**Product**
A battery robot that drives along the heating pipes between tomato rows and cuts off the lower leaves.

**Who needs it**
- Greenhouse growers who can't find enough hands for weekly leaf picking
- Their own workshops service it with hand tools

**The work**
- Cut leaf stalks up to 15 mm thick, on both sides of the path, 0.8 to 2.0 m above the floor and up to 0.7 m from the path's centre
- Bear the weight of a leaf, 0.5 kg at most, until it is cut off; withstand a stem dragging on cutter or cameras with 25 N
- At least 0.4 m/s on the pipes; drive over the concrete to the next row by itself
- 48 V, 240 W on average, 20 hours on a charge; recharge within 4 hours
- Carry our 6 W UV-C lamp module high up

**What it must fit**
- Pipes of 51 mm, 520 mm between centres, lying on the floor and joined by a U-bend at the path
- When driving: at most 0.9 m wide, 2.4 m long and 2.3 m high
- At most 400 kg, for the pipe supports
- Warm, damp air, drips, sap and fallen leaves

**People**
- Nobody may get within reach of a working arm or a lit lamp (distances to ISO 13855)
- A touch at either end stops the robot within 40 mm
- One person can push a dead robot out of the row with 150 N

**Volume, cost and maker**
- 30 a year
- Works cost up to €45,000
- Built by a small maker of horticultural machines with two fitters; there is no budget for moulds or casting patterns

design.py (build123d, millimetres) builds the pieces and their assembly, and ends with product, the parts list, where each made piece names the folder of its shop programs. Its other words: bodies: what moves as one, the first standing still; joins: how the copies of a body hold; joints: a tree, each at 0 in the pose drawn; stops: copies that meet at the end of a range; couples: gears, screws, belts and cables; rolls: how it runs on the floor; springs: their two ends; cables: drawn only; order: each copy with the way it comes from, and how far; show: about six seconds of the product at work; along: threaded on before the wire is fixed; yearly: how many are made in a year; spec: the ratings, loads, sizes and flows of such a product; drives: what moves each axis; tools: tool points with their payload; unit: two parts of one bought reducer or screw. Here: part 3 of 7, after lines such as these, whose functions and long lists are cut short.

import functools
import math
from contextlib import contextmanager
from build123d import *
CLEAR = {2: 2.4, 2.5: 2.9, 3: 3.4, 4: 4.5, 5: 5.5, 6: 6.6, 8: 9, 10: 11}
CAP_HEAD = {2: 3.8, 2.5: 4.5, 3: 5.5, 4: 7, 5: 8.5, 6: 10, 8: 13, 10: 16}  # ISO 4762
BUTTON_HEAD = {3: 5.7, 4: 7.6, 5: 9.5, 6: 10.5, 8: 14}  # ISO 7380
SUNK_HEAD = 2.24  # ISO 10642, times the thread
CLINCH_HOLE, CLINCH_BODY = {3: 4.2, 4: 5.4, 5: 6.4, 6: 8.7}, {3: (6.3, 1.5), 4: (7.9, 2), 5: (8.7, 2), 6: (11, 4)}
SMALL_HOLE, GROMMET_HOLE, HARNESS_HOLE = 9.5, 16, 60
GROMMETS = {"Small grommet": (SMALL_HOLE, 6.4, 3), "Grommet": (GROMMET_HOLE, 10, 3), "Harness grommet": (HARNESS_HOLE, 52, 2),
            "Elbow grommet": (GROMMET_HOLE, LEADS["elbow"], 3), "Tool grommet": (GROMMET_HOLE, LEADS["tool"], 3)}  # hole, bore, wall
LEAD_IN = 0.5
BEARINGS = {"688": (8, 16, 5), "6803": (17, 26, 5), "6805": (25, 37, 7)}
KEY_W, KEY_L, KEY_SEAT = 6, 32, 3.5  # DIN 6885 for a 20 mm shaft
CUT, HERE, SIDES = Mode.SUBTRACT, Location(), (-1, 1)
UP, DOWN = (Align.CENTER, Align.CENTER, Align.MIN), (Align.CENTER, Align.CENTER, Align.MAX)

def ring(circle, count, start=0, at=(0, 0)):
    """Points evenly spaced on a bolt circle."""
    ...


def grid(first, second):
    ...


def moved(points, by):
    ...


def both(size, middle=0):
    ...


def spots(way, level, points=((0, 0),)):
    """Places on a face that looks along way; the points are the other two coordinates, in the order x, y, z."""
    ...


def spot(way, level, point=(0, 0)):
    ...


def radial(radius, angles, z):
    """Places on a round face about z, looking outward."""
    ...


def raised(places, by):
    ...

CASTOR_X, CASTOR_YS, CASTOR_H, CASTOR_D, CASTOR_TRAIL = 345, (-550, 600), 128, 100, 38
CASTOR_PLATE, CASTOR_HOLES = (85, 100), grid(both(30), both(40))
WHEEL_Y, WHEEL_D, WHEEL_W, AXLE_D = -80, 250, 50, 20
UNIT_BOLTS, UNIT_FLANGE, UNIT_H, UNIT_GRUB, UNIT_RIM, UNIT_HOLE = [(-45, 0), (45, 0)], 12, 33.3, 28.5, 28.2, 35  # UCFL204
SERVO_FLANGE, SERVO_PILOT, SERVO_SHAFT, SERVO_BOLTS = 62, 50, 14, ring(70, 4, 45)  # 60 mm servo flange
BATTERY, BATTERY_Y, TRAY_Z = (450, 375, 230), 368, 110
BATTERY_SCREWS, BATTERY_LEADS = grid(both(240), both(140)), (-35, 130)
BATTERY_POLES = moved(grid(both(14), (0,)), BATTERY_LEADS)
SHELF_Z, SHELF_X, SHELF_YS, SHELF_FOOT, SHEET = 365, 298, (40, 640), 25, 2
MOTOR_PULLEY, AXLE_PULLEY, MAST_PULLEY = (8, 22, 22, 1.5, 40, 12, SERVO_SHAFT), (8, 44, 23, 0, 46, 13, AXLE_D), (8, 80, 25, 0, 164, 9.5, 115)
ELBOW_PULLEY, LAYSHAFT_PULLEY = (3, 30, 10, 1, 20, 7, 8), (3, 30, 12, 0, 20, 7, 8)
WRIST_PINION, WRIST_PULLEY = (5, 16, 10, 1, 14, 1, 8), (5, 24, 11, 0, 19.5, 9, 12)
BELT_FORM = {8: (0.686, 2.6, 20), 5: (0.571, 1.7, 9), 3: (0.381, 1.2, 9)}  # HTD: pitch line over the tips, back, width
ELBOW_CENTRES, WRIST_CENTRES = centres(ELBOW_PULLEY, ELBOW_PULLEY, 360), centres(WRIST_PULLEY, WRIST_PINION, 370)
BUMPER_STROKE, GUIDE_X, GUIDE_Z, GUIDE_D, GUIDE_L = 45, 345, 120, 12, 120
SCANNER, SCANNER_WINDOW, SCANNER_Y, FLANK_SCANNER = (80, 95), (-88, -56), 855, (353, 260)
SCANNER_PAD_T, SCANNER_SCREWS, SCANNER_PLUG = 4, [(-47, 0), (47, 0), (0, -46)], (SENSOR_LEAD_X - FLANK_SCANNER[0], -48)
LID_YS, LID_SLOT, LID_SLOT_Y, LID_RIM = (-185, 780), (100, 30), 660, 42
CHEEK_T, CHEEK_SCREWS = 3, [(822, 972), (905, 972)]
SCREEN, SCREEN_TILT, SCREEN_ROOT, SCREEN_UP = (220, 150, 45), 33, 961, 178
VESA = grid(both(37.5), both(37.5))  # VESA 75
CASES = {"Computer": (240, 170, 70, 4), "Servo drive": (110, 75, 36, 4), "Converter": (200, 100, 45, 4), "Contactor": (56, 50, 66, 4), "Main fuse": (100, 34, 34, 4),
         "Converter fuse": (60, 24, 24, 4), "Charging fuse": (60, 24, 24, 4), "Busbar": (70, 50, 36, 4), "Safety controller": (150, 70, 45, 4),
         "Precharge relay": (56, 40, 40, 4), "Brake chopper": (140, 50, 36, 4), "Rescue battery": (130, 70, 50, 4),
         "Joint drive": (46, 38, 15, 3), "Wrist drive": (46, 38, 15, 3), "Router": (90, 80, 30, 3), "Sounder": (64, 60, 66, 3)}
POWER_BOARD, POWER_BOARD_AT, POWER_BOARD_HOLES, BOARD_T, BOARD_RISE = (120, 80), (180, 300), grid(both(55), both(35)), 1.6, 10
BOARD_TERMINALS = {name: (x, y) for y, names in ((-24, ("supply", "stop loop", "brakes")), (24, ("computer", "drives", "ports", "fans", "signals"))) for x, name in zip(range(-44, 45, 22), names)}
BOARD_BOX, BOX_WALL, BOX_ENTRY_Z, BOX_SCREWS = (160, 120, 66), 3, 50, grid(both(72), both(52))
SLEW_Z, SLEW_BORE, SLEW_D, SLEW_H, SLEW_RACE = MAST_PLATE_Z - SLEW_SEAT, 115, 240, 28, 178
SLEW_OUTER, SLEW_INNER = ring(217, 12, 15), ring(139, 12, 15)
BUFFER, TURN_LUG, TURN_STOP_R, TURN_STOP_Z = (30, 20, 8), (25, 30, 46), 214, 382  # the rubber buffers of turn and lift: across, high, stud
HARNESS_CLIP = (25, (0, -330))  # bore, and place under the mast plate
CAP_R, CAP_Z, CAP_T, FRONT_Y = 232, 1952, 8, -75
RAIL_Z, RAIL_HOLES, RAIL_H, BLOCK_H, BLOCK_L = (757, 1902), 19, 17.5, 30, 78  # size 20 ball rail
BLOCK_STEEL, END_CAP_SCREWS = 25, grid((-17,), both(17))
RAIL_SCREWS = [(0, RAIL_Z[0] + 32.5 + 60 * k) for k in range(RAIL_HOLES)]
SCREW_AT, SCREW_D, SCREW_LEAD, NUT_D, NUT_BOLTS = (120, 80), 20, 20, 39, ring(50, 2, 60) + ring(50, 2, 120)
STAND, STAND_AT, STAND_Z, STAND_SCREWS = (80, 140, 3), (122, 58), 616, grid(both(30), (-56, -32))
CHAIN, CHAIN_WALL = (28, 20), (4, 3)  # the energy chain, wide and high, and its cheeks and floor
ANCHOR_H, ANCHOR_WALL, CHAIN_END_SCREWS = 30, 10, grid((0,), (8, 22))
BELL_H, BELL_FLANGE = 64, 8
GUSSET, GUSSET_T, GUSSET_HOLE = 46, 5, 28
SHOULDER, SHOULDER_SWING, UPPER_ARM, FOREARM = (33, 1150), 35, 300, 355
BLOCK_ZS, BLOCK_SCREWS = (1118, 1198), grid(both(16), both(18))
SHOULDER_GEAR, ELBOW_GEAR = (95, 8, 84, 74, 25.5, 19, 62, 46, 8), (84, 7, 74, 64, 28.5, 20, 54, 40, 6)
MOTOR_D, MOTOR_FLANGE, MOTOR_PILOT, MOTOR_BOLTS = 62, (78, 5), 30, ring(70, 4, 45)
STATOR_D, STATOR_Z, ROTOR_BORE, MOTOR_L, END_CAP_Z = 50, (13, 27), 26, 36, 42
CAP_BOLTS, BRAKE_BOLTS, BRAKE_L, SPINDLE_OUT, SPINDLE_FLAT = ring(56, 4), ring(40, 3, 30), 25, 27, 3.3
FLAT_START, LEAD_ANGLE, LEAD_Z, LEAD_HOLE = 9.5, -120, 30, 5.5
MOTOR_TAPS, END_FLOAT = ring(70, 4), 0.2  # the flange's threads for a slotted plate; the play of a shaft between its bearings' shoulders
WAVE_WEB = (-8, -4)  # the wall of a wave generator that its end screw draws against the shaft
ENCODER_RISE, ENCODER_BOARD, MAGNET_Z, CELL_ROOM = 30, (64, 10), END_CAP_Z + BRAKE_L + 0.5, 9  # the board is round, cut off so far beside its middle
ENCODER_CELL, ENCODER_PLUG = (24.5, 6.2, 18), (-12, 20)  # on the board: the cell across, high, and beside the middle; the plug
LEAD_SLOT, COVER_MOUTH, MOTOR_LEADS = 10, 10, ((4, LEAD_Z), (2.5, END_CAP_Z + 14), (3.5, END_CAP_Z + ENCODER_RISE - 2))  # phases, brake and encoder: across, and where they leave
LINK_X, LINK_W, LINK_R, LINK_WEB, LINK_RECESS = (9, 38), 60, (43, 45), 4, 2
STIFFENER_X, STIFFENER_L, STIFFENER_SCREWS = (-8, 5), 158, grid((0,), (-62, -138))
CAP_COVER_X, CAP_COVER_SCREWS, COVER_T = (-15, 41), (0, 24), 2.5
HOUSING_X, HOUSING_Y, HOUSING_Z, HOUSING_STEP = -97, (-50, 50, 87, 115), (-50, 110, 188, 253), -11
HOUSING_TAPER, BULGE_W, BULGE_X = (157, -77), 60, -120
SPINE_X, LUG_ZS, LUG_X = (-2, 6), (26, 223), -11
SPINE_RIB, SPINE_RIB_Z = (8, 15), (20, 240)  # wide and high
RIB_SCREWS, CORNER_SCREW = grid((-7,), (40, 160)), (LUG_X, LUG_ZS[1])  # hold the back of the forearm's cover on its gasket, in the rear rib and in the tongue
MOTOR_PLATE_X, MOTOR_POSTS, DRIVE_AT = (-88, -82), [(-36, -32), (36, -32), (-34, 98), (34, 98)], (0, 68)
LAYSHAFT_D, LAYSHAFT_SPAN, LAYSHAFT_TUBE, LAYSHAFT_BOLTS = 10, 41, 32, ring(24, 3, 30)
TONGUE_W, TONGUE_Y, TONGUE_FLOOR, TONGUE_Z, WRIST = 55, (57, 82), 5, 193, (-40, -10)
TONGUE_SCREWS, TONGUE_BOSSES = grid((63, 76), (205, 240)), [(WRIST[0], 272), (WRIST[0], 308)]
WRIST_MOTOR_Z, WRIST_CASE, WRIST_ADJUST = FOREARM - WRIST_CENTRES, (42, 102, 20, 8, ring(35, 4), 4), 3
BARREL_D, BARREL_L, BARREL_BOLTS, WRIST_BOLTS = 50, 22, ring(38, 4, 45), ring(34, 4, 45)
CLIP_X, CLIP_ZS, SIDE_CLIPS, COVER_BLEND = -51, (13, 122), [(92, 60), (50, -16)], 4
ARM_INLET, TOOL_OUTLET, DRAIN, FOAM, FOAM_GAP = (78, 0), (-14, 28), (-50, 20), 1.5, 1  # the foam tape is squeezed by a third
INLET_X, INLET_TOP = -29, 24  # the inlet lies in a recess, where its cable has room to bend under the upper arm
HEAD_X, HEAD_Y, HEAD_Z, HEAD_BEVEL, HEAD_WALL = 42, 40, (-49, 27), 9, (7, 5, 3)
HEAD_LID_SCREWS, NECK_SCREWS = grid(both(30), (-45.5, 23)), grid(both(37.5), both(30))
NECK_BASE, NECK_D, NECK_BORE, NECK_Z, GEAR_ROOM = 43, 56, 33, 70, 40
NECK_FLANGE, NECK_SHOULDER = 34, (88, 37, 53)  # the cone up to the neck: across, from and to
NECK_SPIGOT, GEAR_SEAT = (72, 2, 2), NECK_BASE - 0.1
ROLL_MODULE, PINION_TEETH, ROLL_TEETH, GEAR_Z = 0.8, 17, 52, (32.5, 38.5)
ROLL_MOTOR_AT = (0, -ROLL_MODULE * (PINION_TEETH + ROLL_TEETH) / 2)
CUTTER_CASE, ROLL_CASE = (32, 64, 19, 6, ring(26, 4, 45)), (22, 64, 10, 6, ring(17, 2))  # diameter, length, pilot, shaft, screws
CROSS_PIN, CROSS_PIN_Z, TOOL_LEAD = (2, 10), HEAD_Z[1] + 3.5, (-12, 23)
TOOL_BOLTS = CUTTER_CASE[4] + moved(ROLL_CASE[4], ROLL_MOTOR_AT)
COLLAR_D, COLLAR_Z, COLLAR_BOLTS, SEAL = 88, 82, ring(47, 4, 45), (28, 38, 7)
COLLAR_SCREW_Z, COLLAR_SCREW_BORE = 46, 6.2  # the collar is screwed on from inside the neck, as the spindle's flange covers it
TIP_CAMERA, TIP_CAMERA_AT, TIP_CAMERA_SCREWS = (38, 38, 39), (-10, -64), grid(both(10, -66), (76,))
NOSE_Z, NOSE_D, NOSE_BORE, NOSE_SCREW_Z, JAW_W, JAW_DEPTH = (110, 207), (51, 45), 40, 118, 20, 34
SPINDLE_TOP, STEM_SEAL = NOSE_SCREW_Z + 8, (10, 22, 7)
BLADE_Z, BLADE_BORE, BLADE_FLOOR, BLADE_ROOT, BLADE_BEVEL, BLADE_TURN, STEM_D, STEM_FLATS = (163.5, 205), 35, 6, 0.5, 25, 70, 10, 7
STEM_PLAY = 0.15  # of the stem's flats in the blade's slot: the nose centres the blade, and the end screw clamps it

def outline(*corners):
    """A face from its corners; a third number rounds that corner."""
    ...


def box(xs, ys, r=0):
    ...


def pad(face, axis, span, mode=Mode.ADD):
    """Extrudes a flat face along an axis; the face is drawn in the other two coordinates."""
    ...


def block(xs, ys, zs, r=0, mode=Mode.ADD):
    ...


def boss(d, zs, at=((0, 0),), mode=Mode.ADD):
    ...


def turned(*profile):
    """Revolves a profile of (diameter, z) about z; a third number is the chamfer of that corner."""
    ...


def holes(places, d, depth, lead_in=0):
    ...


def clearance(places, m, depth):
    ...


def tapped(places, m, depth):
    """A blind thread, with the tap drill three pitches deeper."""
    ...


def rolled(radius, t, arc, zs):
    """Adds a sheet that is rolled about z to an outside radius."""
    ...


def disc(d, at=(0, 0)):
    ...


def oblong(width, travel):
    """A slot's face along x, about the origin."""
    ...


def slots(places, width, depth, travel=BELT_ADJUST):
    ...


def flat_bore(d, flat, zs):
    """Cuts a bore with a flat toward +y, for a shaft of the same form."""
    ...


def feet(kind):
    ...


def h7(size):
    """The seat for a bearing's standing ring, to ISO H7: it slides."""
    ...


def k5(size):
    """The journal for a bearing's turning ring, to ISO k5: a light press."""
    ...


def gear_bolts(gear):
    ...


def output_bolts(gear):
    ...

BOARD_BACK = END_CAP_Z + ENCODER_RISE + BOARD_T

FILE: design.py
def make_motor_cover():
    """Its mouth squeezes a foam gasket by a third. The slot for the leads looks down, and is closed by a strip of foam."""
    bore, end = ENCODER_BOARD[0] + 1.4, BOARD_BACK + CELL_ROOM
    with BuildPart() as cover:
        turned((bore, COVER_MOUTH, LEAD_IN), (bore + 2 * COVER_T, COVER_MOUTH), (bore + 2 * COVER_T, end + COVER_T, 2), (0, end + COVER_T), (0, end), (bore, end))
        boss(7, (BOARD_BACK, end), CAP_BOLTS[::2])
        clearance(spots("+Z", end + COVER_T, CAP_BOLTS[::2]), 3, COVER_T + CELL_ROOM)
        pad(Rot(0, 0, LEAD_ANGLE) * box((bore / 2 - 2, bore), both(LEAD_SLOT / 2)), "Z", (COVER_MOUTH, BOARD_BACK + 2), CUT)
    return cover.part


@functools.cache
def link_outline():
    with BuildSketch() as plan:
        Circle(LINK_R[0])
        with Locations((0, -UPPER_ARM)):
            Circle(LINK_R[1])
        Rectangle(LINK_W, UPPER_ARM, align=(Align.CENTER, Align.MAX))
        fillet([v for v in plan.vertices() if abs(abs(v.X) - LINK_W / 2) < 0.01], 50)
    return plan.face()


STIFFENER_SCREW_SEAT, LINK_SCREW_SEAT = spots("-Y", -LINK_R[0], grid(CAP_COVER_SCREWS, (0,)))

def make_upper_arm():
    """Pocketed from its outer face, and piloted on the outputs of both gears."""
    inner, outer = LINK_X
    elbow = (0, -UPPER_ARM)
    with BuildPart() as arm:
        pad(link_outline(), "X", LINK_X)
        for zs in ((-128, -88), (-200, -148), (-256, -206)):
            pad(box(both(LINK_W / 2 - LINK_WEB), zs, 7), "X", (inner + LINK_WEB, outer), CUT)
        holes(spots("+X", outer), SHOULDER_GEAR[6] + 0.04, LINK_RECESS, LEAD_IN)
        holes(spots("-X", inner), SHOULDER_GEAR[7] + 20, 21)
        clearance(spots("+X", outer, output_bolts(SHOULDER_GEAR)), 4, 10)
        holes(spots("-X", inner, [elbow]), ELBOW_GEAR[6] + 0.04, LINK_RECESS, LEAD_IN)
        holes(spots("+X", outer, [elbow]), 2 * (LINK_R[1] - 6), 21)
        clearance(spots("-X", inner, moved(output_bolts(ELBOW_GEAR), elbow)), 4, 10)
        tapped(spots("-X", inner, STIFFENER_SCREWS), 5, 12)
        tapped([LINK_SCREW_SEAT], 3, 6.5)
    return arm.part


def make_inner_link():
    """Doubles the upper arm where it bends most, and ends where the folded forearm lies."""
    near, far = STIFFENER_X
    with BuildPart() as link:
        pad(link_outline() & outline((-50, 50), (50, 50), (50, -STIFFENER_L - 30), (-50, -STIFFENER_L + 22)), "X", STIFFENER_X)
        for at in STIFFENER_SCREWS:
            pad(disc(20, at), "X", (far, LINK_X[0]))
        holes(spots("+X", far), 2 * LINK_R[0] - 20, far - near)
        pad(box(both(LINK_W / 2 - 6), (-120, -80), 7), "X", STIFFENER_X, CUT)
        clearance(spots("-X", near, STIFFENER_SCREWS), 5, LINK_X[0] - near)
        holes(spots("-X", near, STIFFENER_SCREWS), 9.5, 5.5)
        tapped([STIFFENER_SCREW_SEAT], 3, 6.5)
    return link.part


def make_shoulder_cover():
    (near, far), r = CAP_COVER_X, LINK_R[0] + 0.3
    with BuildPart() as cover:
        pad(disc(2 * (r + COVER_T)) + box(both(r + COVER_T), (-48, 0)), "X", (near, far - 2))
        fillet(cover.faces().sort_by(Axis.X)[0].edges().filter_by(lambda e: e.center().Z > -47), 2)
        pad(disc(2 * r) + box(both(r), (-50, 0)), "X", (near + COVER_T, far), CUT)
        clearance(raised([STIFFENER_SCREW_SEAT, LINK_SCREW_SEAT], 4), 3, 5)
    return cover.part


# ================================================================ forearm and wrist
def spine_outline(inset=0):
    (front, waist, back, _), (low, _, step, high) = HOUSING_Y, HOUSING_Z
    i = inset
    return outline((front + i, low + i, 30 - i), (waist - i, low + i, 30 - i), (waist - i, step + i, 9 + i), (back - i, step + i, 4 - i), (back - i, high - i, 4 - i), (front + i, high - i, 8 - i))


def housing_outline(inset=0):
    (front, _, back, pocket), (low, ledge, _, high) = HOUSING_Y, HOUSING_Z
    i = inset
    return outline((front + i, low + i, 30 - i), (pocket - i, low + i, 8 - i), (pocket - i, ledge - i, 8 - i), (back - i, ledge - i, 4 + i), (back - i, high - i, 4 - i), (front + i, high - i, 8 - i))


LUG_FACE = HOUSING_Y[0] + COVER_T


def make_forearm_spine():
    """Two ribs inside the cover stiffen it sideways."""
    (inner, outer), (wide, high) = SPINE_X, SPINE_RIB
    with BuildPart() as spine:
        pad(spine_outline(), "X", SPINE_X)
        for s in SIDES:
            pad(box(both(wide / 2, s * (LUG_FACE + wide / 2)), SPINE_RIB_Z, 1.5), "X", (inner - high, inner))
        holes(spots("-X", inner), ELBOW_GEAR[3], outer - inner, LEAD_IN)
        holes(spots("-X", inner, gear_bolts(ELBOW_GEAR) + moved(feet("Joint drive"), DRIVE_AT)), 3, outer - inner)
        holes(spots("-X", inner, MOTOR_POSTS), 4, outer - inner)
        pad(box(both(36), (108, 236), 9), "X", (inner, inner + 5), CUT)
        holes(spots("-X", inner, [(0, ELBOW_CENTRES - ENCODER_CELL[2])]), 32, 5)  # for the encoder's cell
        clearance(spots("+X", outer, TONGUE_SCREWS), 4, outer - inner)
        holes(spots("-Y", LUG_FACE, grid((LUG_X,), LUG_ZS)) + spots("+Y", -LUG_FACE, RIB_SCREWS), 3, wide)
    return spine.part


def make_elbow_motor_plate():
    """The motor slides in its slots to tighten the belt."""
    (outer, inner), motor = MOTOR_PLATE_X, (0, ELBOW_CENTRES)
    upright = lambda points: [p * Rot(0, 0, 90) for p in spots("+X", inner, points)]
    with BuildPart() as plate:
        pad(box(both(44), (-40, ELBOW_CENTRES + 43), 12), "X", MOTOR_PLATE_X)
        holes(spots("+X", inner), 13, inner - outer)
        clearance(spots("+X", inner, LAYSHAFT_BOLTS), 3, inner - outer)
        slots(upright([motor]), MOTOR_PILOT + 0.05, inner - outer)
        slots(upright(moved(MOTOR_TAPS, motor)), CLEAR[3], inner - outer)
        holes(spots("+X", inner, moved(feet("Wrist drive"), DRIVE_AT)), 3, inner - outer)
        clearance(spots("+X", inner, MOTOR_POSTS), 4, inner - outer)
        pad(box(both(30), (18, 44), 7), "X", MOTOR_PLATE_X, CUT)
    return plate.part


ELBOW_SEAT = SPINE_X[0] - ELBOW_GEAR[1]
LAYSHAFT_L = ELBOW_SEAT - ELBOW_GEAR[4] - MOTOR_PLATE_X[1]  # from the plate to the gear


def make_elbow_layshaft():
    """From the belt to the wave generator, in two bearings."""
    end, journal, wide = ELBOW_SEAT + WAVE_WEB[0] - MOTOR_PLATE_X[1], k5("688"), BEARINGS["688"][2]
    with BuildPart() as shaft:
        turned((0, -SPINDLE_OUT), (7.98, -SPINDLE_OUT, LEAD_IN), (7.98, -1), (journal, -0.5), (journal, wide), (LAYSHAFT_D, wide), (LAYSHAFT_D, LAYSHAFT_SPAN - wide), (journal, LAYSHAFT_SPAN - wide),
               (journal, LAYSHAFT_SPAN + 0.5), (7.98, LAYSHAFT_SPAN + 1), (7.98, end, LEAD_IN), (0, end))
        for zs in ((-SPINDLE_OUT, -FLAT_START), (LAYSHAFT_L - 0.3, end)):
            block(both(6), (SPINDLE_FLAT, 6), zs, mode=CUT)
        tapped(spots("+Z", end), 3, 8)
    return shaft.part


def make_layshaft_housing():
    """Its cup centres the layshaft's bearings on the body of the elbow's gear."""
    seat, shoulder, cup, floor, rim = h7("688"), LAYSHAFT_SPAN + END_FLOAT, ELBOW_GEAR[3] + 0.02, LAYSHAFT_L - 0.5, LAYSHAFT_L + 6
    with BuildPart() as housing:
        turned((seat, 0, 0.3), (LAYSHAFT_TUBE, 0, LEAD_IN), (LAYSHAFT_TUBE, floor - 4), (ELBOW_GEAR[3] + 6, floor - 4, LEAD_IN), (ELBOW_GEAR[3] + 6, rim, LEAD_IN), (cup, rim, LEAD_IN), (cup, floor), (13, floor), (13, shoulder), (seat, shoulder))
        tapped(spots("-Z", 0, LAYSHAFT_BOLTS), 3, 8)
    return housing.part


def tongue_outline():
    (left, right), top = both(TONGUE_W / 2, WRIST[0]), HOUSING_Z[3]
    return disc(TONGUE_W, (WRIST[0], FOREARM)) + outline((left, TONGUE_Z, 8), (SPINE_X[0], TONGUE_Z), (SPINE_X[0], top, 2), (right, top, 6.5), (right, FOREARM), (left, FOREARM))


def make_tongue():
    """Carries the wrist; its belt runs in the pocket, and the motor slides in slots to tighten it."""
    (front, back), x = TONGUE_Y, WRIST[0]
    floor, low, high = front + TONGUE_FLOOR, (x, WRIST_MOTOR_Z), (x, FOREARM)
    with BuildPart() as tongue:
        pad(tongue_outline(), "Y", TONGUE_Y)
        room = disc(TONGUE_W - 8, high) + outline((x - 23.5, FOREARM), (x - 23.5, WRIST_MOTOR_Z - 23.5, 12), (x + 23.5, WRIST_MOTOR_Z - 23.5, 12), (x + 23.5, FOREARM))
        pad(room - [disc(10, at) for at in TONGUE_BOSSES], "Y", (floor, back), CUT)
        holes(spots("-Y", front, [high]), 30, TONGUE_FLOOR, LEAD_IN)
        for points, width in (([low], WRIST_CASE[2] + 0.1), (moved(WRIST_CASE[4], low), CLEAR[4])):
            slots([p * Rot(0, 0, 90) for p in spots("-Y", front, points)], width, TONGUE_FLOOR, WRIST_ADJUST)
        clearance(spots("+Y", floor, moved(BARREL_BOLTS, high)), 3, TONGUE_FLOOR)
        tapped(spots("+Y", back, [*TONGUE_BOSSES, CORNER_SCREW]), 3, 8)
        tapped(spots("+X", SPINE_X[0], TONGUE_SCREWS), 4, 9)
    return tongue.part


def make_tongue_lid():
    with BuildPart() as lid:
        pad(tongue_outline(), "Y", (TONGUE_Y[1], TONGUE_Y[1] + SHEET))
        clearance(spots("+Y", TONGUE_Y[1] + SHEET, [*TONGUE_BOSSES, CORNER_SCREW]), 3, SHEET)
    return lid.part


def make_wrist_barrel():
    """Its shoulder is 0.05 shorter than the spacer, so that the end screw's force goes round the balls."""
    seat, wide = h7("6803"), BEARINGS["6803"][2]
    with BuildPart() as barrel:
        turned((seat, -2, 0.3), (29.96, -2, LEAD_IN), (29.96, 0), (BARREL_D, 0, LEAD_IN), (BARREL_D, BARREL_L, LEAD_IN), (seat, BARREL_L, 0.3), (seat, BARREL_L - wide), (23, BARREL_L - wide), (23, wide + 0.05), (seat, wide + 0.05))
        tapped(spots("-Z", 0, BARREL_BOLTS), 3, 9)
    return barrel.part


def make_wrist_spacer():
    """Stands between the inner rings of the wrist's bearings."""
    bore, _, wide = BEARINGS["6803"]
    with BuildPart() as spacer:
        turned((bore + 0.1, wide), (19.8, wide), (19.8, BARREL_L - wide), (bore + 0.1, BARREL_L - wide))
    return spacer.part


WRIST_FLANGE = TONGUE_Y[0] - WRIST[1] - HEAD_Y  # from the tongue to the tool block
WRIST_STUB = WRIST_PULLEY[5] + WRIST_PULLEY[2] + 2 * WRIST_PULLEY[3]


def make_wrist_shaft():
    end, d = 0.3 - WRIST_STUB, WRIST_PULLEY[6] - 0.02
    with BuildPart() as shaft:
        turned((0, end), (d, end, LEAD_IN), (d, 0.3), (k5("6803"), 0.3, 0.3), (k5("6803"), BARREL_L), (19.6, BARREL_L), (19.6, BARREL_L + 0.6), (BARREL_D - 2, BARREL_L + 0.6), (BARREL_D - 2, WRIST_FLANGE),
               (15.97, WRIST_FLANGE), (15.97, WRIST_FLANGE + 3, LEAD_IN), (0, WRIST_FLANGE + 3))
        block(both(7), (5, 7), (end, 0), mode=CUT)
        tapped(spots("-Z", end), 4, 10)
        holes(spots("+Z", WRIST_FLANGE, WRIST_BOLTS), 3, WRIST_FLANGE - BARREL_L - 0.6)
    return shaft.part


def tongue_notch(gap):
    return box((WRIST[0] - TONGUE_W / 2 - gap, 0), (TONGUE_Y[0] - gap, TONGUE_Y[1] + SHEET + gap))


def make_forearm_cover():
    """The green housing: it slides on from the side against a gasket, with a bulge over the elbow's belt and a pocket for the cables' loops. Its holes pass their plugs."""
    t, (knee, top_x), top, rim = COVER_T, HOUSING_TAPER, HOUSING_Z[3], SPINE_X[0] - FOAM_GAP
    taper = lambda i: outline((HOUSING_X + i, -60), (10, -60), (10, top - i), (top_x + i, top - i), (HOUSING_X + i, knee))
    belt = lambda w: Pos(0, ELBOW_CENTRES / 2) * Rot(0, 0, 90) * oblong(w, ELBOW_CENTRES)
    recess = lambda i: pad(box((HOUSING_Y[1] - i, 150), (-60, INLET_TOP + i), 6 + i), "X", (INLET_X - i, HOUSING_STEP - i), CUT)
    with BuildPart() as room:
        pad(housing_outline(t), "X", (HOUSING_X + t, HOUSING_STEP - t))
        recess(t)
        pad(spine_outline(t), "X", (HOUSING_STEP - t, SPINE_X[0]))
        pad(taper(t), "Y", both(150), Mode.INTERSECT)
        pad(belt(BULGE_W - 8), "X", (BULGE_X + 5, HOUSING_X + 8))
    with BuildPart() as bulge:
        pad(belt(BULGE_W), "X", (BULGE_X, HOUSING_X + 4))
        fillet(bulge.faces().sort_by(Axis.X)[0].edges(), 7)
    with BuildPart() as cover:
        pad(housing_outline(), "X", (HOUSING_X, HOUSING_STEP))
        recess(0)
        pad(spine_outline(), "X", (HOUSING_STEP, rim))
        pad(taper(0), "Y", both(150), Mode.INTERSECT)
        side = [edge for face in cover.faces() if face.normal_at().X < -0.9 for edge in face.edges()]
        fillet([edge for edge in side if side.count(edge) == 1], COVER_BLEND)
        add(bulge.part)
        add(room.part, mode=CUT)
        pad(tongue_notch(FOAM_GAP), "Z", (top - 2 * t, top), CUT)
        pad(disc(10, CORNER_SCREW), "Y", (TONGUE_Y[1] + SHEET, HOUSING_Y[2]))  # bears on the tongue's lid
        clearance(spots("-Y", HOUSING_Y[0], grid((LUG_X,), LUG_ZS)) + spots("+Y", HOUSING_Y[1], RIB_SCREWS), 3, t)
        clearance([spot("+Y", HOUSING_Y[2], CORNER_SCREW)], 3, 2 * t)
        holes([spot("+X", INLET_X, ARM_INLET), spot("+Z", top, TOOL_OUTLET)], GROMMET_HOLE, t)
        holes(spots("-Z", HOUSING_Z[0], [DRAIN]), 3, t)  # drains the lowest point
    return cover.part


# ================================================================ tool
def head_outline(front=-HEAD_Y):
    x, y, b = HEAD_X, HEAD_Y, HEAD_BEVEL
    return outline((b - x, front), (x - b, front), (x, b - y), (x, y, 4), (-x, y, 4), (-x, b - y))


HEAD_ROOM = (HEAD_X - HEAD_BEVEL - 1, (HEAD_Z[0] + HEAD_WALL[2], HEAD_Z[1] - HEAD_WALL[1]))


def make_tool_block():
    """Holds the gear motors for roll and cutter, each in a round seat, and centres the neck on a spigot; open to the front."""
    (half, (low, high)), (spigot, wall, rise) = HEAD_ROOM, NECK_SPIGOT
    top = HEAD_Z[1] + rise
    with BuildPart() as head:
        pad(head_outline(), "Z", HEAD_Z)
        for turn in (0, 180):
            rolled(spigot / 2 - 0.05, wall, both(55, turn), (HEAD_Z[1], top))
        pad(box(both(half), (low, high), 11), "Y", (-HEAD_Y, HEAD_Y - HEAD_WALL[0]), CUT)
        holes(spots("+Y", HEAD_Y), 16.02, 7, LEAD_IN)
        clearance(spots("+Y", HEAD_Y, WRIST_BOLTS), 3, HEAD_WALL[0])
        pad(disc(CUTTER_CASE[2] + 0.02) + disc(ROLL_CASE[2] + 0.02, ROLL_MOTOR_AT) + box(both(CLEAR[ROLL_CASE[3]] / 2), (-HEAD_Y, 0)), "Z", (high, top), CUT)  # the shafts slide in along the slot
        clearance(spots("+Z", HEAD_Z[1], TOOL_BOLTS), 3, HEAD_WALL[1])
        tapped(spots("+Z", HEAD_Z[1], NECK_SCREWS), 3, 8)
        tapped(spots("-Y", -HEAD_Y, HEAD_LID_SCREWS), 2, 6)
        holes(spots("-Z", HEAD_Z[0], [TOOL_LEAD]), GROMMET_HOLE, HEAD_WALL[2])
    return head.part


def make_tool_lid():
    with BuildPart() as lid:
        pad(box(both(HEAD_X - HEAD_BEVEL), HEAD_Z, 2), "Y", (-HEAD_Y - SHEET, -HEAD_Y))
        clearance(spots("-Y", -HEAD_Y - SHEET, HEAD_LID_SCREWS), 2, SHEET)
    return lid.part


def make_neck():
    """Closes the roll gears and holds the spindle's two bearings; its shoulders are turned, and its sides milled flush with the tool block."""
    seat, low, (wide, foot, top) = h7("6805"), HEAD_Z[1], NECK_SHOULDER
    with BuildPart() as neck:
        turned((0, low), (3 * HEAD_X, low), (3 * HEAD_X, NECK_FLANGE), (wide, NECK_FLANGE), (wide, foot), (NECK_D, top), (NECK_D, NECK_Z), (0, NECK_Z))
        pad(head_outline(), "Z", (low, NECK_Z), Mode.INTERSECT)
        holes(spots("-Z", low), NECK_SPIGOT[0], GEAR_ROOM - low, LEAD_IN)
        holes(spots("+Z", NECK_Z), seat, NECK_Z - NECK_BASE, 0.3)
        holes(spots("+Z", NECK_Z), NECK_BORE, NECK_Z - low)
        clearance(spots("+Z", NECK_FLANGE, NECK_SCREWS), 3, NECK_FLANGE - low)
        holes(spots("-Z", GEAR_ROOM, COLLAR_BOLTS), COLLAR_SCREW_BORE, COLLAR_SCREW_Z - GEAR_ROOM)
        clearance(spots("-Z", COLLAR_SCREW_Z, COLLAR_BOLTS), 3, NECK_Z - COLLAR_SCREW_Z)
    return neck.part


def make_neck_spacer():
    """Stands between the outer rings of the spindle's bearings."""
    _, seat, wide = BEARINGS["6805"]
    low, high = NECK_BASE + wide, NECK_Z - wide
    with BuildPart() as spacer:
        turned((NECK_BORE, low), (seat - 0.1, low, 0.3), (seat - 0.1, high, 0.3), (NECK_BORE, high))
    return spacer.part


def make_spindle_spacer():
    """The lower bearing's inner ring is pressed home against it; its rim keeps the neck's spacer centred on the way into the neck."""
    bore, _, wide = BEARINGS["6805"]
    low, high, hub, rim = NECK_BASE + wide, NECK_Z - wide, SEAL[0], NECK_BORE - 1
    with BuildPart() as spacer:
        turned((bore + 0.1, low, 0.3), (hub, low), (hub, low + 2), (rim, low + 2, LEAD_IN), (rim, high - 2, LEAD_IN), (hub, high - 2), (hub, high), (bore + 0.1, high, 0.3))
    return spacer.part


def make_camera_collar():
    """Holds the upper bearing and the seal; its arm carries the tip camera."""
    x = TIP_CAMERA_AT[0] + TIP_CAMERA[0] / 2
    with BuildPart() as collar:
        with BuildSketch(Plane.XY.offset(NECK_Z)) as plan:
            Circle(COLLAR_D / 2)
            add(outline((x, 0), (x, -83, 2), (x + 8, -83, 2), (x + 8, 0)))
            add(Pos(x - 4, -44) * disc(9), mode=CUT)
            fillet([v for v in plan.vertices() if abs(v.X - x - 8) < 0.01 and v.Y > -50], 7)
        extrude(amount=COLLAR_Z - NECK_Z)
        holes(spots("+Z", COLLAR_Z), SEAL[1], SEAL[2], LEAD_IN)
        holes(spots("+Z", COLLAR_Z), 34, COLLAR_Z - NECK_Z)
        tapped(spots("-Z", NECK_Z, COLLAR_BOLTS), 3, 8)
        clearance(spots("+X", x + 8, TIP_CAMERA_SCREWS), 3, 8)
    return collar.part


def make_roll_spindle():
    low, step, top, (_, seat, wide) = GEAR_Z[0], NOSE_Z[0], SPINDLE_TOP, STEM_SEAL
    with BuildPart() as spindle:
        turned((STEM_D + 1, low), (22.04, low, LEAD_IN), (22.04, GEAR_SEAT), (k5("6805"), GEAR_SEAT, 0.3), (k5("6805"), NECK_Z), (SEAL[0], NECK_Z), (SEAL[0], COLLAR_Z + 1), (60, COLLAR_Z + 1), (60, 92, 1), (55, 92), (55, step, 1),
               (NOSE_BORE - 0.03, step), (NOSE_BORE - 0.03, top, LEAD_IN), (seat, top, LEAD_IN), (seat, top - wide - 0.3), (18, top - wide - 0.3), (18, 92), (STEM_D + 1, 92))
        tapped(radial(NOSE_BORE / 2, (0, 180), NOSE_SCREW_Z), 3, 5.5)
    return spindle.part


def gear_teeth(teeth, backlash=0.06):
    """The outline of an involute spur gear of the roll's module, with a tooth on +x."""
    m, pitch = ROLL_MODULE, ROLL_MODULE * teeth / 2
    base, involute = pitch * math.cos(math.radians(20)), lambda a: math.tan(a) - a
    half = lambda r: (math.pi * m / 2 - backlash) / (2 * pitch) + involute(math.radians(20)) - involute(math.acos(min(base / r, 1)))
    radii = [pitch + m * k for k in (-1.25, -0.5, 0, 0.5, 1)]
    flank = [(r, -half(r)) for r in radii] + [(r, half(r)) for r in radii[::-1]]
    return outline(*[(r * math.cos(a + math.tau * k / teeth), r * math.sin(a + math.tau * k / teeth)) for k in range(teeth) for r, a in flank])


def make_roll_gear():
    with BuildPart() as gear:
        pad(gear_teeth(ROLL_TEETH), "Z", GEAR_Z)
        boss(28.5, (GEAR_Z[1], GEAR_SEAT))
        holes(spots("+Z", GEAR_SEAT), 22, GEAR_SEAT - GEAR_Z[0], LEAD_IN)
    return gear.part


def make_roll_pinion():
    low = HEAD_Z[1] + 0.5
    with BuildPart() as pinion:
        pad(gear_teeth(PINION_TEETH), "Z", GEAR_Z)
        boss(10.5, (low, GEAR_Z[0]))
        boss(ROLL_CASE[3], (low, GEAR_Z[1]), mode=CUT)
        holes(radial(6, [0], CROSS_PIN_Z), CROSS_PIN[0], 12)
    return pinion.part


def make_nose():
    """The fixed half of the shear: the leaf's stalk lies in its slot."""
    low, high = NOSE_Z
    with BuildPart() as nose:
        turned((NOSE_BORE, low, LEAD_IN), (NOSE_D[0], low, LEAD_IN), (NOSE_D[0], low + 16), (NOSE_D[1], high - 36), (NOSE_D[1], high, 1.2), (NOSE_BORE, high))
        bottom, w = high - JAW_DEPTH, JAW_W / 2
        pad(outline((-w - 5, high), (-w, high - 9, 6), (-w, bottom, w - 1), (w, bottom, w - 1), (w, high - 9, 6), (w + 5, high)), "Y", both(NOSE_D[0]), CUT)
        clearance(radial(NOSE_D[0] / 2, (0, 180), NOSE_SCREW_Z), 3, 8)
        holes(radial(NOSE_D[0] / 2, [90], SPINDLE_TOP + 2), CLEAR[3], 8)  # drains the sap
    return nose.part


def make_blade():
    """The turning half of the shear: one curved tooth on a disc, bevelled from the inside. It cuts at one wall of the nose only, so nothing stays behind."""
    (low, high), d = BLADE_Z, NOSE_BORE - 0.08
    w, r, floor = JAW_W / 2 + 1, d / 2, low + BLADE_FLOOR
    edge, flare = math.sqrt(r ** 2 - w ** 2), math.tan(math.radians(BLADE_BEVEL))
    side = [(w + 7 * flare, edge - 7), (w - 0.3 * flare, edge + 0.3), (w - 0.3 * flare, r + 2), (-r - 2, r + 2)]
    with BuildPart() as gap:
        pad(outline(*side, *[(x, -y) for x, y in side[::-1]]), "Z", (floor + 1, high))
        fillet(gap.edges().group_by(Axis.Z)[0], BLADE_ROOT)  # against cracks in hardening
    with BuildPart() as blade:
        turned((0, low), (d, low, LEAD_IN), (d, high), (BLADE_BORE, high), (BLADE_BORE, floor), (0, floor))
        fillet(blade.edges().filter_by(GeomType.CIRCLE).filter_by_position(Axis.Z, floor, floor), BLADE_ROOT)
        add(gap.part, mode=CUT)
        pad(box(both(STEM_FLATS / 2), both(STEM_D / 2 + 1), 2.1), "Z", (low, floor), CUT)
    return blade.part


def make_blade_stem():
    low, seat = HEAD_Z[1] + 0.5, BLADE_Z[0]
    top = seat + BLADE_FLOOR - 0.3
    with BuildPart() as stem:
        turned((CUTTER_CASE[3], low), (STEM_D, low, LEAD_IN), (STEM_D, top, LEAD_IN), (0, top), (0, low + 14), (CUTTER_CASE[3], low + 14))
        for s in SIDES:
            block(both(2, s * ((STEM_FLATS - STEM_PLAY) / 2 + 2)), both(6), (seat, top), mode=CUT)
        tapped(spots("+Z", top), 4, 10)
        holes(radial(STEM_D / 2, [0], CROSS_PIN_Z), CROSS_PIN[0], STEM_D)
    return stem.part


# ================================================================ bought: standard parts
def hexagon(across):
    return outline(*ring(across / math.cos(math.pi / 6), 6))


def make_screw(kind, m, length):
    tip, key = 0.12 * m, {"Cap": 0.8, "Button": 0.62, "Sunk": 0.62, "Set": 0.5}[kind] * m
    if kind == "Cap":
        head, top = [(m, 0), (CAP_HEAD[m], 0), (CAP_HEAD[m], m, 0.1 * m)], m
    elif kind == "Button":
        d, top = BUTTON_HEAD[m], 0.55 * m
        head = [(m, 0), (d, 0), (d, 0.15 * top), (0.9 * d, 0.4 * top), (0.77 * m, top)]
    else:
        head, top = [(m, (1 - SUNK_HEAD) * m / 2), (SUNK_HEAD * m, 0)] if kind == "Sunk" else [(m, 0)], 0
    with BuildPart() as screw:
        turned((0, -length), (m, -length, min(tip, 0.6)), *head, (0, top))
        pad(hexagon(key), "Z", (top - 0.4 * m, top), CUT)
    return screw.part


def make_nut(m, across, height, collar=0):
    with BuildPart() as nut:
        pad(hexagon(across) - disc(m), "Z", (0, height))
        if collar:
            pad(disc(across - 0.3) - disc(m), "Z", (height, height + collar))
    return nut.part


def make_ring(outside, bore, zs):
    """A washer, spacer, magnet, bearing ring or seal."""
    with BuildPart() as part:
        boss(outside, zs)
        if bore:
            boss(bore, zs, mode=CUT)
    return part.part


def make_race(size, outer):
    bore, outside, wide = BEARINGS[size]
    parting = bore + 0.32 * (outside - bore)
    return make_ring(outside, parting + 0.4, (0, wide)) if outer else make_ring(parting, bore, (0, wide))


def make_grommet(kind):
    hole, bore, wall = GROMMETS[kind]
    with BuildPart() as grommet:
        turned((bore, 2), (hole + 5, 2, 1), (hole + 5, 0), (hole, 0), (hole, -wall), (hole + 1.4, -wall), (hole - 1.5, -wall - 3), (bore, -wall - 3))
    return grommet.part


def make_blanking_plug():
    hole, bore = GROMMET_HOLE, GROMMET_HOLE - 3
    with BuildPart() as plug:
        turned((0, 1), (hole + 3, 1, 0.6), (hole + 3, 0), (hole, 0), (hole, -CHEEK_T), (hole + 1, -CHEEK_T), (hole - 1.5, -CHEEK_T - 3), (bore, -CHEEK_T - 3), (bore, -1), (0, -1))
    return plug.part


def make_flanged(bore, shank, flange, zs):
    """A clinch nut or a flanged bush: its flange lies on z = 0."""
    with BuildPart() as part:
        turned((bore, zs[0]), (shank, zs[0]), (shank, 0), (flange, 0), (flange, zs[1]), (bore, zs[1]))
    return part.part


def make_clinch_nut(m):
    return make_flanged(m, CLINCH_HOLE[m], CLINCH_BODY[m][0], (-0.9, CLINCH_BODY[m][1]))


def make_cross_pin():
    d, length = CROSS_PIN[0] + 0.045, CROSS_PIN[1]
    with BuildPart() as pin:
        turned((d / 2, -length), (d, -length, 0.2), (d, 0, 0.2), (d / 2, 0))
    return pin.part


def make_lid_pull():
    width, height = LID_SLOT
    with BuildPart() as pull:
        block(both(width / 2 + 3), both(height / 2 + 3), (0, 1), 7)
        block(both(width / 2 - 0.3), both(height / 2 - 0.3), (-20, 0), 4)
        block(both(width / 2 - 2), both(height / 2 - 2), (-18, 1), 3, CUT)
    return pull.part


def make_standoff(m, across, length):
    with BuildPart() as post:
        pad(hexagon(across), "Z", (0, length))
        boss(m, (-(12 if length == ENCODER_RISE else 8), 0))
        holes(spots("+Z", length), m, 8)
    return post.part


def make_slot_nut():
    """Lies behind the lips of a slot 8; z = 0 is the section's face."""
    with BuildPart() as nut:
        pad(outline((-6.8, -2.2), (6.8, -2.2), (6.8, -4.8), (4, -7.5), (-4, -7.5), (-6.8, -4.8)), "X", both(10))
        boss(5, (-8, 0), mode=CUT)
    return nut.part


def make_key():
    with BuildPart() as key:
        pad(Rot(0, 0, 90) * oblong(KEY_W, KEY_L - KEY_W), "Y", (0, KEY_W))
    return key.part


def make_guide_bolt():
    with BuildPart() as bolt:
        turned((0, -GUIDE_L - 16), (10, -GUIDE_L - 16, 1), (10, -GUIDE_L), (GUIDE_D, -GUIDE_L), (GUIDE_D, 0), (18, 0), (18, 9, 0.8), (0, 9))
        pad(hexagon(6), "Z", (4, 9), CUT)
    return bolt.part


def make_buffer():
    across, high, stud = BUFFER
    with BuildPart() as buffer:
        turned((0, -12), (stud, -12, 0.6), (stud, 0), (across, 0), (across, high, 1.5), (0, high))
    return buffer.part


def make_harness_clip():
    bore = HARNESS_CLIP[0]
    with BuildPart() as clip:
        pad(disc(bore + 4, (0, -bore / 2 - 2)) + box((0, 28), (-2, 0)) - disc(bore, (0, -bore / 2 - 2)), "Y", both(7.5))
        clearance(spots("+Z", 0, [(20, 0)]), 5, 2)
    return clip.part


def make_chain_end():
    """The energy chain's last link pivots in its cheeks, and the cables are tied to its comb."""
    (x, y), (cheek, floor) = (size / 2 for size in CHAIN), CHAIN_WALL
    with BuildPart() as end:
        pad(disc(2 * y) + box(both(y), (0, ANCHOR_H)), "X", both(x))
        block(both(x - cheek), (floor - y, y), (0, ANCHOR_H), mode=CUT)
        block(both(x - cheek), both(y), (-y, 0), mode=CUT)
        pad(disc(6), "X", both(x), CUT)
        for tooth in (-8, 0, 8):
            block(both(2, tooth), (-y, floor - y), (ANCHOR_H, ANCHOR_H + 8))
        clearance(spots("+Y", floor - y, CHAIN_END_SCREWS), 4, floor)
    return end.part


def make_socket(m, d):
    """A panel socket: its flange lies on z = 0, and its barrel takes the lock nut and the plug's ring."""
    with BuildPart() as socket:
        turned((0, -16), (m, -16, LEAD_IN), (m, 0), (d + 2, 0), (d + 2, 3), (d - 3, 3), (d - 3, 24, 3), (0, 24))
    return socket.part


def make_plug(m, d, length):
    with BuildPart() as plug:
        turned((m, 0, LEAD_IN), (d, 0, LEAD_IN), (d, -16, 1), (d - 3, -16), (d - 3, 14 - length), (d - 6, -length), (0, -length), (0, -10), (m, -10))
    return plug.part


def make_gusset():
    with BuildPart() as gusset:
        pad(outline((0, 0), (GUSSET, 0), (GUSSET, -8), (8, -GUSSET), (0, -GUSSET)), "Y", both(14))
        block((GUSSET_T, GUSSET), both(10), (-GUSSET, -GUSSET_T), mode=CUT)
        clearance([spot("+Z", 0, (GUSSET_HOLE, 0)), spot("-X", 0, (0, -GUSSET_HOLE))], 5, GUSSET_T)
    return gusset.part


# ================================================================ bought: drive parts
def tip_diameter(pulley):
    return pulley[0] * pulley[1] / math.pi - 2 * BELT_FORM[pulley[0]][0]


def grub_seat(pulley):
    return spot("-Y", -pulley[4] / 2, (0, pulley[5] / 2))


def make_pulley(pulley):
    """An HTD pulley with two flanges or none; small bores have a flat, large ones a keyway."""
    pitch, teeth, face, flange, hub, reach, bore = pulley
    tip, top = tip_diameter(pulley), reach + face + 2 * flange
    with BuildPart() as wheel:
        with BuildSketch(Plane.XY.offset(reach + flange)):
            Circle(tip / 2)
            with PolarLocations(tip / 2 - 0.08 * pitch, teeth):
                Circle(0.3 * pitch, mode=CUT)
        extrude(amount=face)
        boss(hub, (0, reach))
        for z in (reach, top - flange) if flange else ():
            boss(tip + 0.5 * pitch + 1, (z, z + flange))
        if pitch < 8:
            flat_bore(bore + 0.03 * (pulley is WRIST_PINION), 5 if bore > 8 else SPINDLE_FLAT, (0, top))
        else:
            boss(bore, (0, top), mode=CUT)
        if pulley is MAST_PULLEY:
            clearance(spots("+Z", top, SLEW_INNER), 8, top)
        elif pitch == 8:
            key = 5 if bore == SERVO_SHAFT else KEY_W
            block(both(key / 2), (0, bore / 2 + key / 2 - 0.2), (0, top), mode=CUT)
        if pulley in (MOTOR_PULLEY, AXLE_PULLEY, ELBOW_PULLEY, LAYSHAFT_PULLEY):
            holes([grub_seat(pulley)], 6 if pitch == 8 else 3, hub / 2)
    return wheel.part


def make_belt(first, second, distance):
    """From the first pulley at the origin to the second along x."""
    _, back, width = BELT_FORM[first[0]]

    def loop(grow):
        a, b = tip_diameter(first) / 2 + grow, tip_diameter(second) / 2 + grow
        sin = (a - b) / distance
        near, far = [[(c + r * sin, s * r * math.sqrt(1 - sin ** 2)) for s in SIDES] for c, r in ((0, a), (distance, b))]
        arcs = [Edge.make_three_point_arc(near[0], (-a, 0), near[1]), Edge.make_three_point_arc(far[1], (distance + b, 0), far[0])]
        return Wire([*arcs, *map(Edge.make_line, near, far)])

    with BuildPart() as belt:
        pad(Face(loop(back), [loop(0)]), "Z", both(width / 2))
    return belt.part

def make_servo_case(geared):
    """A 60 mm servo with brake and encoder, with or without its planetary gear."""
    start, size = (-84, SERVO_FLANGE) if geared else (0, 60)
    with BuildPart() as case:
        if geared:
            block(both(size / 2), both(size / 2), (-12, 0), 4)
            boss(60, (start + 20, -12))
            block(both(size / 2), both(size / 2), (start, start + 20), 4)
        block(both(30), both(30), (start - 12, start), 3)
        pad(outline(*[p for a in range(0, 360, 90) for p in (ring(73, 1, a + 35)[0], ring(73, 1, a + 55)[0])]), "Z", (start - 128, start - 12))
        boss(54, (start - 156, start - 128))
        for z in (start - 112, start - 148):
            block((20, 40), both(10), both(7, z), 2)  # plugs for power and encoder
        boss(SERVO_PILOT, (0, 3))
        holes(spots("+Z", 3), SERVO_SHAFT + 0.1, 15)
        holes(spots("+Z", 0, SERVO_BOLTS), 6 if geared else 5, 12)
    return case.part


def make_servo_shaft(length):
    with BuildPart() as shaft:
        turned((0, -12), (SERVO_SHAFT, -12), (SERVO_SHAFT, length, LEAD_IN), (0, length))
        if length > 30:
            block(both(2.5), (0, SERVO_SHAFT / 2 + 2), (12, length - 3))
    return shaft.part


def make_unit_housing():
    with BuildPart() as housing:
        pad(outline((-73, 0, 11.5), (0, -32.9, 30), (73, 0, 11.5), (0, 32.9, 30)), "Z", (0, UNIT_FLANGE))
        boss(56, (UNIT_FLANGE, 25.5))
        boss(UNIT_RIM + 0.1, (0, 25.5), mode=CUT)
        boss(42, (23.5, 25.5), mode=CUT)
        holes(spots("+Z", UNIT_FLANGE, UNIT_BOLTS), 12, UNIT_FLANGE)
    return housing.part


UNIT_GRUB_SEATS = radial(UNIT_RIM / 2, (210, 330), UNIT_GRUB)


def make_unit_ring():
    with BuildPart() as insert:
        add(make_ring(UNIT_RIM, AXLE_D, (UNIT_H - 31, UNIT_H)))
        holes(UNIT_GRUB_SEATS, 6, 8)
    return insert.part


def make_wheel_centre():
    rim = WHEEL_D - 24
    with BuildPart() as centre:
        turned((AXLE_D, 0), (56, 0), (60, 20), (rim - 22, 20), (rim - 14, 0), (rim, 0), (rim, WHEEL_W), (rim - 14, WHEEL_W), (rim - 22, 28), (60, 28), (56, WHEEL_W - 2), (AXLE_D, WHEEL_W - 2))
        block(both(KEY_W / 2), (0, AXLE_D / 2 + 2.8), (0, WHEEL_W), mode=CUT)
    return centre.part


def make_tyre():
    with BuildPart() as tyre:
        turned((WHEEL_D - 24, 0), (WHEEL_D, 0, 3), (WHEEL_D, WHEEL_W, 3), (WHEEL_D - 24, WHEEL_W))
    return tyre.part


CASTOR_AXLE = CASTOR_D / 2 - CASTOR_H


def make_castor_plate():
    with BuildPart() as plate:
        block(both(CASTOR_PLATE[0] / 2), both(CASTOR_PLATE[1] / 2), (-3, 0), 8)
        boss(64, (-13, -3))
        boss(14, (-18, -13))
        clearance(spots("+Z", 0, CASTOR_HOLES), 8, 3)
    return plate.part


def make_castor_fork():
    y, z = -CASTOR_TRAIL, CASTOR_AXLE
    with BuildPart() as fork:
        pad(outline((30, -13.05), (-32, -13.05), (y - 14, -44, 10), (y - 14, z - 14, 12), (y + 12, z - 14, 10), (30, -30, 6)), "X", both(22.5))
        block(both(20), (-70, 40), (-110, -16), mode=CUT)
        boss(14.1, (-18, -13), mode=CUT)
        pad(disc(10, (y, z)), "X", both(28))
        for xs in ((-28, -22.5), (22.5, 29)):
            pad(Pos(y, z) * hexagon(16), "X", xs)
    return fork.part


def make_castor_wheel(tread):
    bond = [(CASTOR_D - 20, -16), (CASTOR_D - 20, -4), (CASTOR_D - 16, -4), (CASTOR_D - 16, 4), (CASTOR_D - 20, 4), (CASTOR_D - 20, 16)]
    with BuildPart() as wheel:
        if tread:
            turned(*bond, (CASTOR_D, 16, 3), (CASTOR_D, -16, 3))
        else:
            turned((10.1, -19.8), (28, -19.8), (32, -8), (66, -8), (72, -16), *bond, (72, 16), (66, 8), (32, 8), (28, 19.8), (10.1, 19.8))
    return wheel.part


def make_slew_ring(outer):
    with BuildPart() as race:
        if outer:
            add(make_ring(SLEW_D, SLEW_RACE + 0.1, (0, SLEW_H)))
            clearance(spots("+Z", SLEW_H, SLEW_OUTER), 8, SLEW_H)
            holes(spots("+Z", SLEW_H, SLEW_OUTER), 14, 8.6)
        else:
            add(make_ring(SLEW_RACE, SLEW_BORE, (0, SLEW_H)))
            holes(spots("+Z", SLEW_H, SLEW_INNER), 8, SLEW_H)
    return race.part


def rail_section(grow=0):
    half = [(10, 0), (10, 6), (7.3, 8), (7.3, 11), (10, 13), (10, RAIL_H + grow)]
    return outline(*[(-h, s * (w + grow)) for s, points in ((1, half), (-1, half[::-1])) for w, h in points])


def make_lift_rail():
    with BuildPart() as rail:
        pad(rail_section(), "Z", RAIL_Z)
        holes(spots("-X", -RAIL_H, RAIL_SCREWS), 6, RAIL_H)
        holes(spots("-X", -RAIL_H, RAIL_SCREWS), 9.5, 8.5)
    return rail.part


def make_lift_block(caps):
    """The steel block, or one of its two green end caps with the wipers."""
    cap = BLOCK_L / 2 - BLOCK_STEEL
    with BuildPart() as slider:
        block((0.6 * caps - BLOCK_H, -4.6), both(22), (0, cap) if caps else both(BLOCK_STEEL), 1)
        pad(rail_section(0.04 + 0.2 * caps), "Z", both(BLOCK_L), CUT)
        if caps:
            clearance(spots("+Z", cap, END_CAP_SCREWS), 2.5, cap)
            holes(spots("+Z", cap, END_CAP_SCREWS), 5, 3)
        else:
            holes(spots("-X", -BLOCK_H, BLOCK_SCREWS), 5, 6)
            holes(spots("+Z", BLOCK_STEEL, END_CAP_SCREWS) + spots("-Z", -BLOCK_STEEL, END_CAP_SCREWS), 2.5, 6)
    return slider.part


SUPPORT_Z, SCREW_TOP = STAND_Z + BELL_H, CAP_Z + CAP_T + 3.8


def make_ball_screw():
    with BuildPart() as screw:
        turned((0, SUPPORT_Z - 38), (10, SUPPORT_Z - 38, LEAD_IN), (10, SUPPORT_Z - 15), (12, SUPPORT_Z - 15, 0.3), (12, SUPPORT_Z + 20), (SCREW_D, SUPPORT_Z + 20),
               (SCREW_D, CAP_Z - 2), (13, CAP_Z - 2), (13, CAP_Z + 4), (9.99, CAP_Z + 4), (9.99, SCREW_TOP, LEAD_IN), (0, SCREW_TOP))
        tapped(spots("+Z", SCREW_TOP), 4, 10)
    return screw.part


def make_ball_nut():
    with BuildPart() as nut:
        add(make_flanged(SCREW_D + 0.1, NUT_D, 62, (-37, 10)))
        block(both(23), both(32), (-37, 10), mode=Mode.INTERSECT)
        clearance(spots("+Z", 10, NUT_BOLTS), 5, 10)
    return nut.part


def make_support(size, zs):
    pilot, flange, bolts = size
    with BuildPart() as support:
        add(make_flanged(20.1, pilot, flange, zs))
        clearance(spots("+Z", zs[1], bolts), 4, zs[1])
    return support.part


def make_coupling():
    with BuildPart() as coupling:
        turned((SERVO_SHAFT, 0), (32, 0, 1), (32, 12), (28, 12), (28, 24), (32, 24), (32, 36, 1), (10, 36), (10, 18), (SERVO_SHAFT, 18))
    return coupling.part


def make_gear_housing(gear):
    flange, thick, _, body, depth, face, output = gear[:7]
    with BuildPart() as housing:
        turned((30.1, -depth), (body, -depth, 1), (body, 0), (flange, 0), (flange, thick), (body, thick), (body, face - 5, 1), (output + 0.1, face - 5), (output + 0.1, 0), (30.1, 0))
        clearance(spots("+Z", thick, gear_bolts(gear)), 3, thick)
    return housing.part


def make_gear_output(gear):
    with BuildPart() as output:
        turned((0, 0.05), (gear[6], 0.05), (gear[6], gear[5], LEAD_IN), (0, gear[5]))
        holes(spots("+Z", gear[5], output_bolts(gear)), 4, 8)
        holes(spots("+Z", gear[5]), 7, gear[5])
    return output.part


def make_wave_generator(gear):
    with BuildPart() as generator:
        boss(30, (-gear[4], -0.05))
        flat_bore(8, SPINDLE_FLAT, (-gear[4], WAVE_WEB[0]))
        clearance(spots("+Z", 0), 3, -WAVE_WEB[0])
        holes(spots("+Z", 0), 7, -WAVE_WEB[1])
    return generator.part


def make_stator():
    low, high = STATOR_Z
    with BuildPart() as stator:
        turned((36, low - 4), (46.5, low - 4, 1), (46.5, low), (STATOR_D, low), (STATOR_D, high), (46.5, high), (46.5, high + 4, 1), (36, high + 4), (36, high), (35, high), (35, low), (36, low))
    return stator.part


def make_brake_body():
    with BuildPart() as brake:
        add(make_ring(46, 11, (0, BRAKE_L)))
        boss(46, (2, 6), mode=CUT)
        boss(5, (2, 6), BRAKE_BOLTS)
        holes(spots("+Z", BRAKE_L, BRAKE_BOLTS), 3.2, BRAKE_L)
    return brake.part


def make_brake_disc():
    with BuildPart() as brake:
        boss(33, (2.03, 5.97))
        boss(10.5, (1, 9))
        flat_bore(6, 2.5, (1, 9))
    return brake.part


def make_small_motor(d, length, pilot, shaft, bolts, m=3):
    """A planetary gear motor with its encoder."""
    with BuildPart() as motor:
        turned((0, -length), (d - 2, -length, 1), (d - 2, 9 - length), (d, 9 - length), (d, -0.45 * length - 1), (d - 1, -0.45 * length - 1), (d - 1, -0.45 * length), (d, -0.45 * length), (d, 0), (pilot, 0), (pilot, 2), (0, 2))
        holes(spots("+Z", 2), shaft + 0.1, 8)
        holes(spots("+Z", 0, bolts), m, 6)
    return motor.part


def make_small_shaft(d, length, flat=None):
    """With a flat, or with a hole for a cross pin."""
    with BuildPart() as shaft:
        boss(d, (-6, length))
        if flat:
            block(both(d), (flat, d), (4, length), mode=CUT)
        else:
            holes(radial(d / 2, [0], CROSS_PIN_Z - HEAD_ROOM[1][1]), CROSS_PIN[0], d)
    return shaft.part


# ================================================================ bought: electrics
def make_case(kind):
    length, width, height, m = CASES[kind]
    with BuildPart() as case:
        block(both(length / 2 + 3.1 * m), both(min(width / 2, 24)), (0, SHEET), 3)
        block(both(length / 2), both(width / 2), (0, height), 8 if kind == "Sounder" else 2)
        clearance(spots("+Z", SHEET, feet(kind)), m, SHEET)
        if kind in ("Computer", "Converter", "Servo drive"):
            for x in range(12 - length // 2, length // 2 - 10, 12):
                block(both(3, x), both(width / 2), (height - 8, height), mode=CUT)  # cooling fins
        if kind == "Contactor" or "fuse" in kind:
            boss(9, (height, height + 10), grid(both(length / 3.5), (0,)))  # terminal studs
        elif kind == "Sounder":
            add(Pos(0, 0, height) * make_ring(36, 22, (0, 5)))
            boss(5.5, (height, height + 1.5), grid(both(length / 2 - 8), both(width / 2 - 8)))  # the screws of its face
        else:
            block(both(length / 3), (-width / 2 - 3, -width / 2), (3, 12), 1)  # keyed plugs
    return case.part


BOX_ENTRIES = [spot("+Y" if y > 0 else "-Y", math.copysign(BOARD_BOX[1] / 2, y), (x, BOX_ENTRY_Z)) for x, y in BOARD_TERMINALS.values()]


def make_board_box(lid):
    """Keeps drip and spray off the power board; the seal lies in the lid's rim."""
    (x, y), height, t = (size / 2 for size in BOARD_BOX[:2]), BOARD_BOX[2], BOX_WALL
    with BuildPart() as case:
        block(both(x), both(y), (height, height + t) if lid else (0, height), 8)
        if lid:
            clearance(spots("+Z", height + t, BOX_SCREWS), 4, t)
        else:
            block(both(x - t), both(y - t), (t, height), 5, CUT)
            boss(12, (t, height), BOX_SCREWS)
            holes(spots("+Z", height, BOX_SCREWS), 4, 12)
            clearance(spots("+Z", t, POWER_BOARD_HOLES), 3, t)
            holes(BOX_ENTRIES, SMALL_HOLE, t)
    return case.part


def make_battery():
    length, width, height = BATTERY
    with BuildPart() as battery:
        block(both(length / 2), both(width / 2), (0, height), 10)
        block(both(length / 2 + 26), both(width / 2 - 25), (0, 4), 5)
        boss(16, (height, height + 10), BATTERY_POLES)
        clearance(spots("+Z", 4, BATTERY_SCREWS), 6, 4)
    return battery.part


def make_sensor(inside, outside):
    with BuildPart() as sensor:
        boss(12, (-inside, outside))
        pad(hexagon(17), "Z", (0, 4))
    return sensor.part


def make_scanner():
    """Hangs head down; its cone is the window."""
    (size, height), (low, high), (y, z) = SCANNER, SCANNER_WINDOW, SCANNER_PLUG
    with BuildPart() as scanner:
        block(both(size / 2 + 13), (SCANNER_SCREWS[2][1] - 6, 20), (-4, 0), 3)
        block(both(size / 2), both(size / 2), (high, 0), 8)
        turned((0, -height), (size - 2, -height, 2), (size - 2, low), (size - 18, high), (0, high))
        block((-size / 2 - 3, -size / 2), both(8, y), both(6, z), 1)  # keyed plug
        clearance(spots("-Z", -4, SCANNER_SCREWS), 4, 4)
    return scanner.part


def make_fitting(kind):
    """The head of a 22 mm panel fitting, on its threaded barrel."""
    with BuildPart() as head:
        turned((0, -14), (22, -14), (22, 0), (29, 0), (29, 9, 1.5), (0, 9))
        if kind == "Emergency stop":
            turned((0, 9), (24, 9), (24, 20), (38, 20, 1), (38, 38, 3), (0, 38))
        elif kind in ("Selector", "Brake release"):
            block(both(3), both(13), (9, 26), 2)
        elif kind == "Key switch":
            boss(20, (9, 20))
            pad(box(both(4), (20, 28)) + box(both(12), (26, 44), 6) - disc(5, (0, 38)), "X", both(1.5))  # its key
        elif kind == "Isolator":
            block(both(22), both(24), (0, 14), 5)
            block(both(7), both(22), (14, 42), 6)  # it sweeps a radius of 22 in its quarter turn
        elif kind == "Charging socket":
            turned((0, 0), (43, 0), (43, 8), (38, 8), (38, 34, 3), (0, 34))
        elif kind in ("Start and stop button", "Mode rocker"):
            block(both(15), both(27), (0, 11), 13 if "Start" in kind else 3)
            boss(19, (11, 14), grid((0,), both(13)))
        else:
            turned((0, 9), (23, 9), (23, 14, 2), (0, 14))
    return head.part


def make_contact_block(width=30, height=40, corner=3):
    """What screws on a fitting's barrel behind the panel."""
    with BuildPart() as contacts:
        block(both(width / 2), both(height / 2), (0, 36), corner)
        boss(22, (0, 13), mode=CUT)
    return contacts.part


def make_screen(glass):
    width, height, depth = SCREEN
    with BuildPart() as screen:
        if not glass:
            block(both(width / 2 - 8), both(height / 2 - 8), (0, depth - 12), 4)
            block(both(width / 2), both(height / 2), (depth - 12, depth), 4)
            holes(spots("-Z", 0, VESA), 4, 8)
            holes(spots("-Z", 0, [WHIP_AT]), 6, 8)
        block(both(width / 2 - 28), both(height / 2 - 24), (depth - 2, depth), mode=Mode.ADD if glass else CUT)
    return screen.part


WHIP_AT = (88, -20)


def make_whip():
    with BuildPart() as aerial:
        boss(6, (-7, 0))
        boss(12, (0, 52))
        with Locations(Pos(0, 0, 45) * Rot(-90 - SCREEN_TILT + 12, 0, 0)):
            Cone(5, 3, 105, align=UP)
    return aerial.part
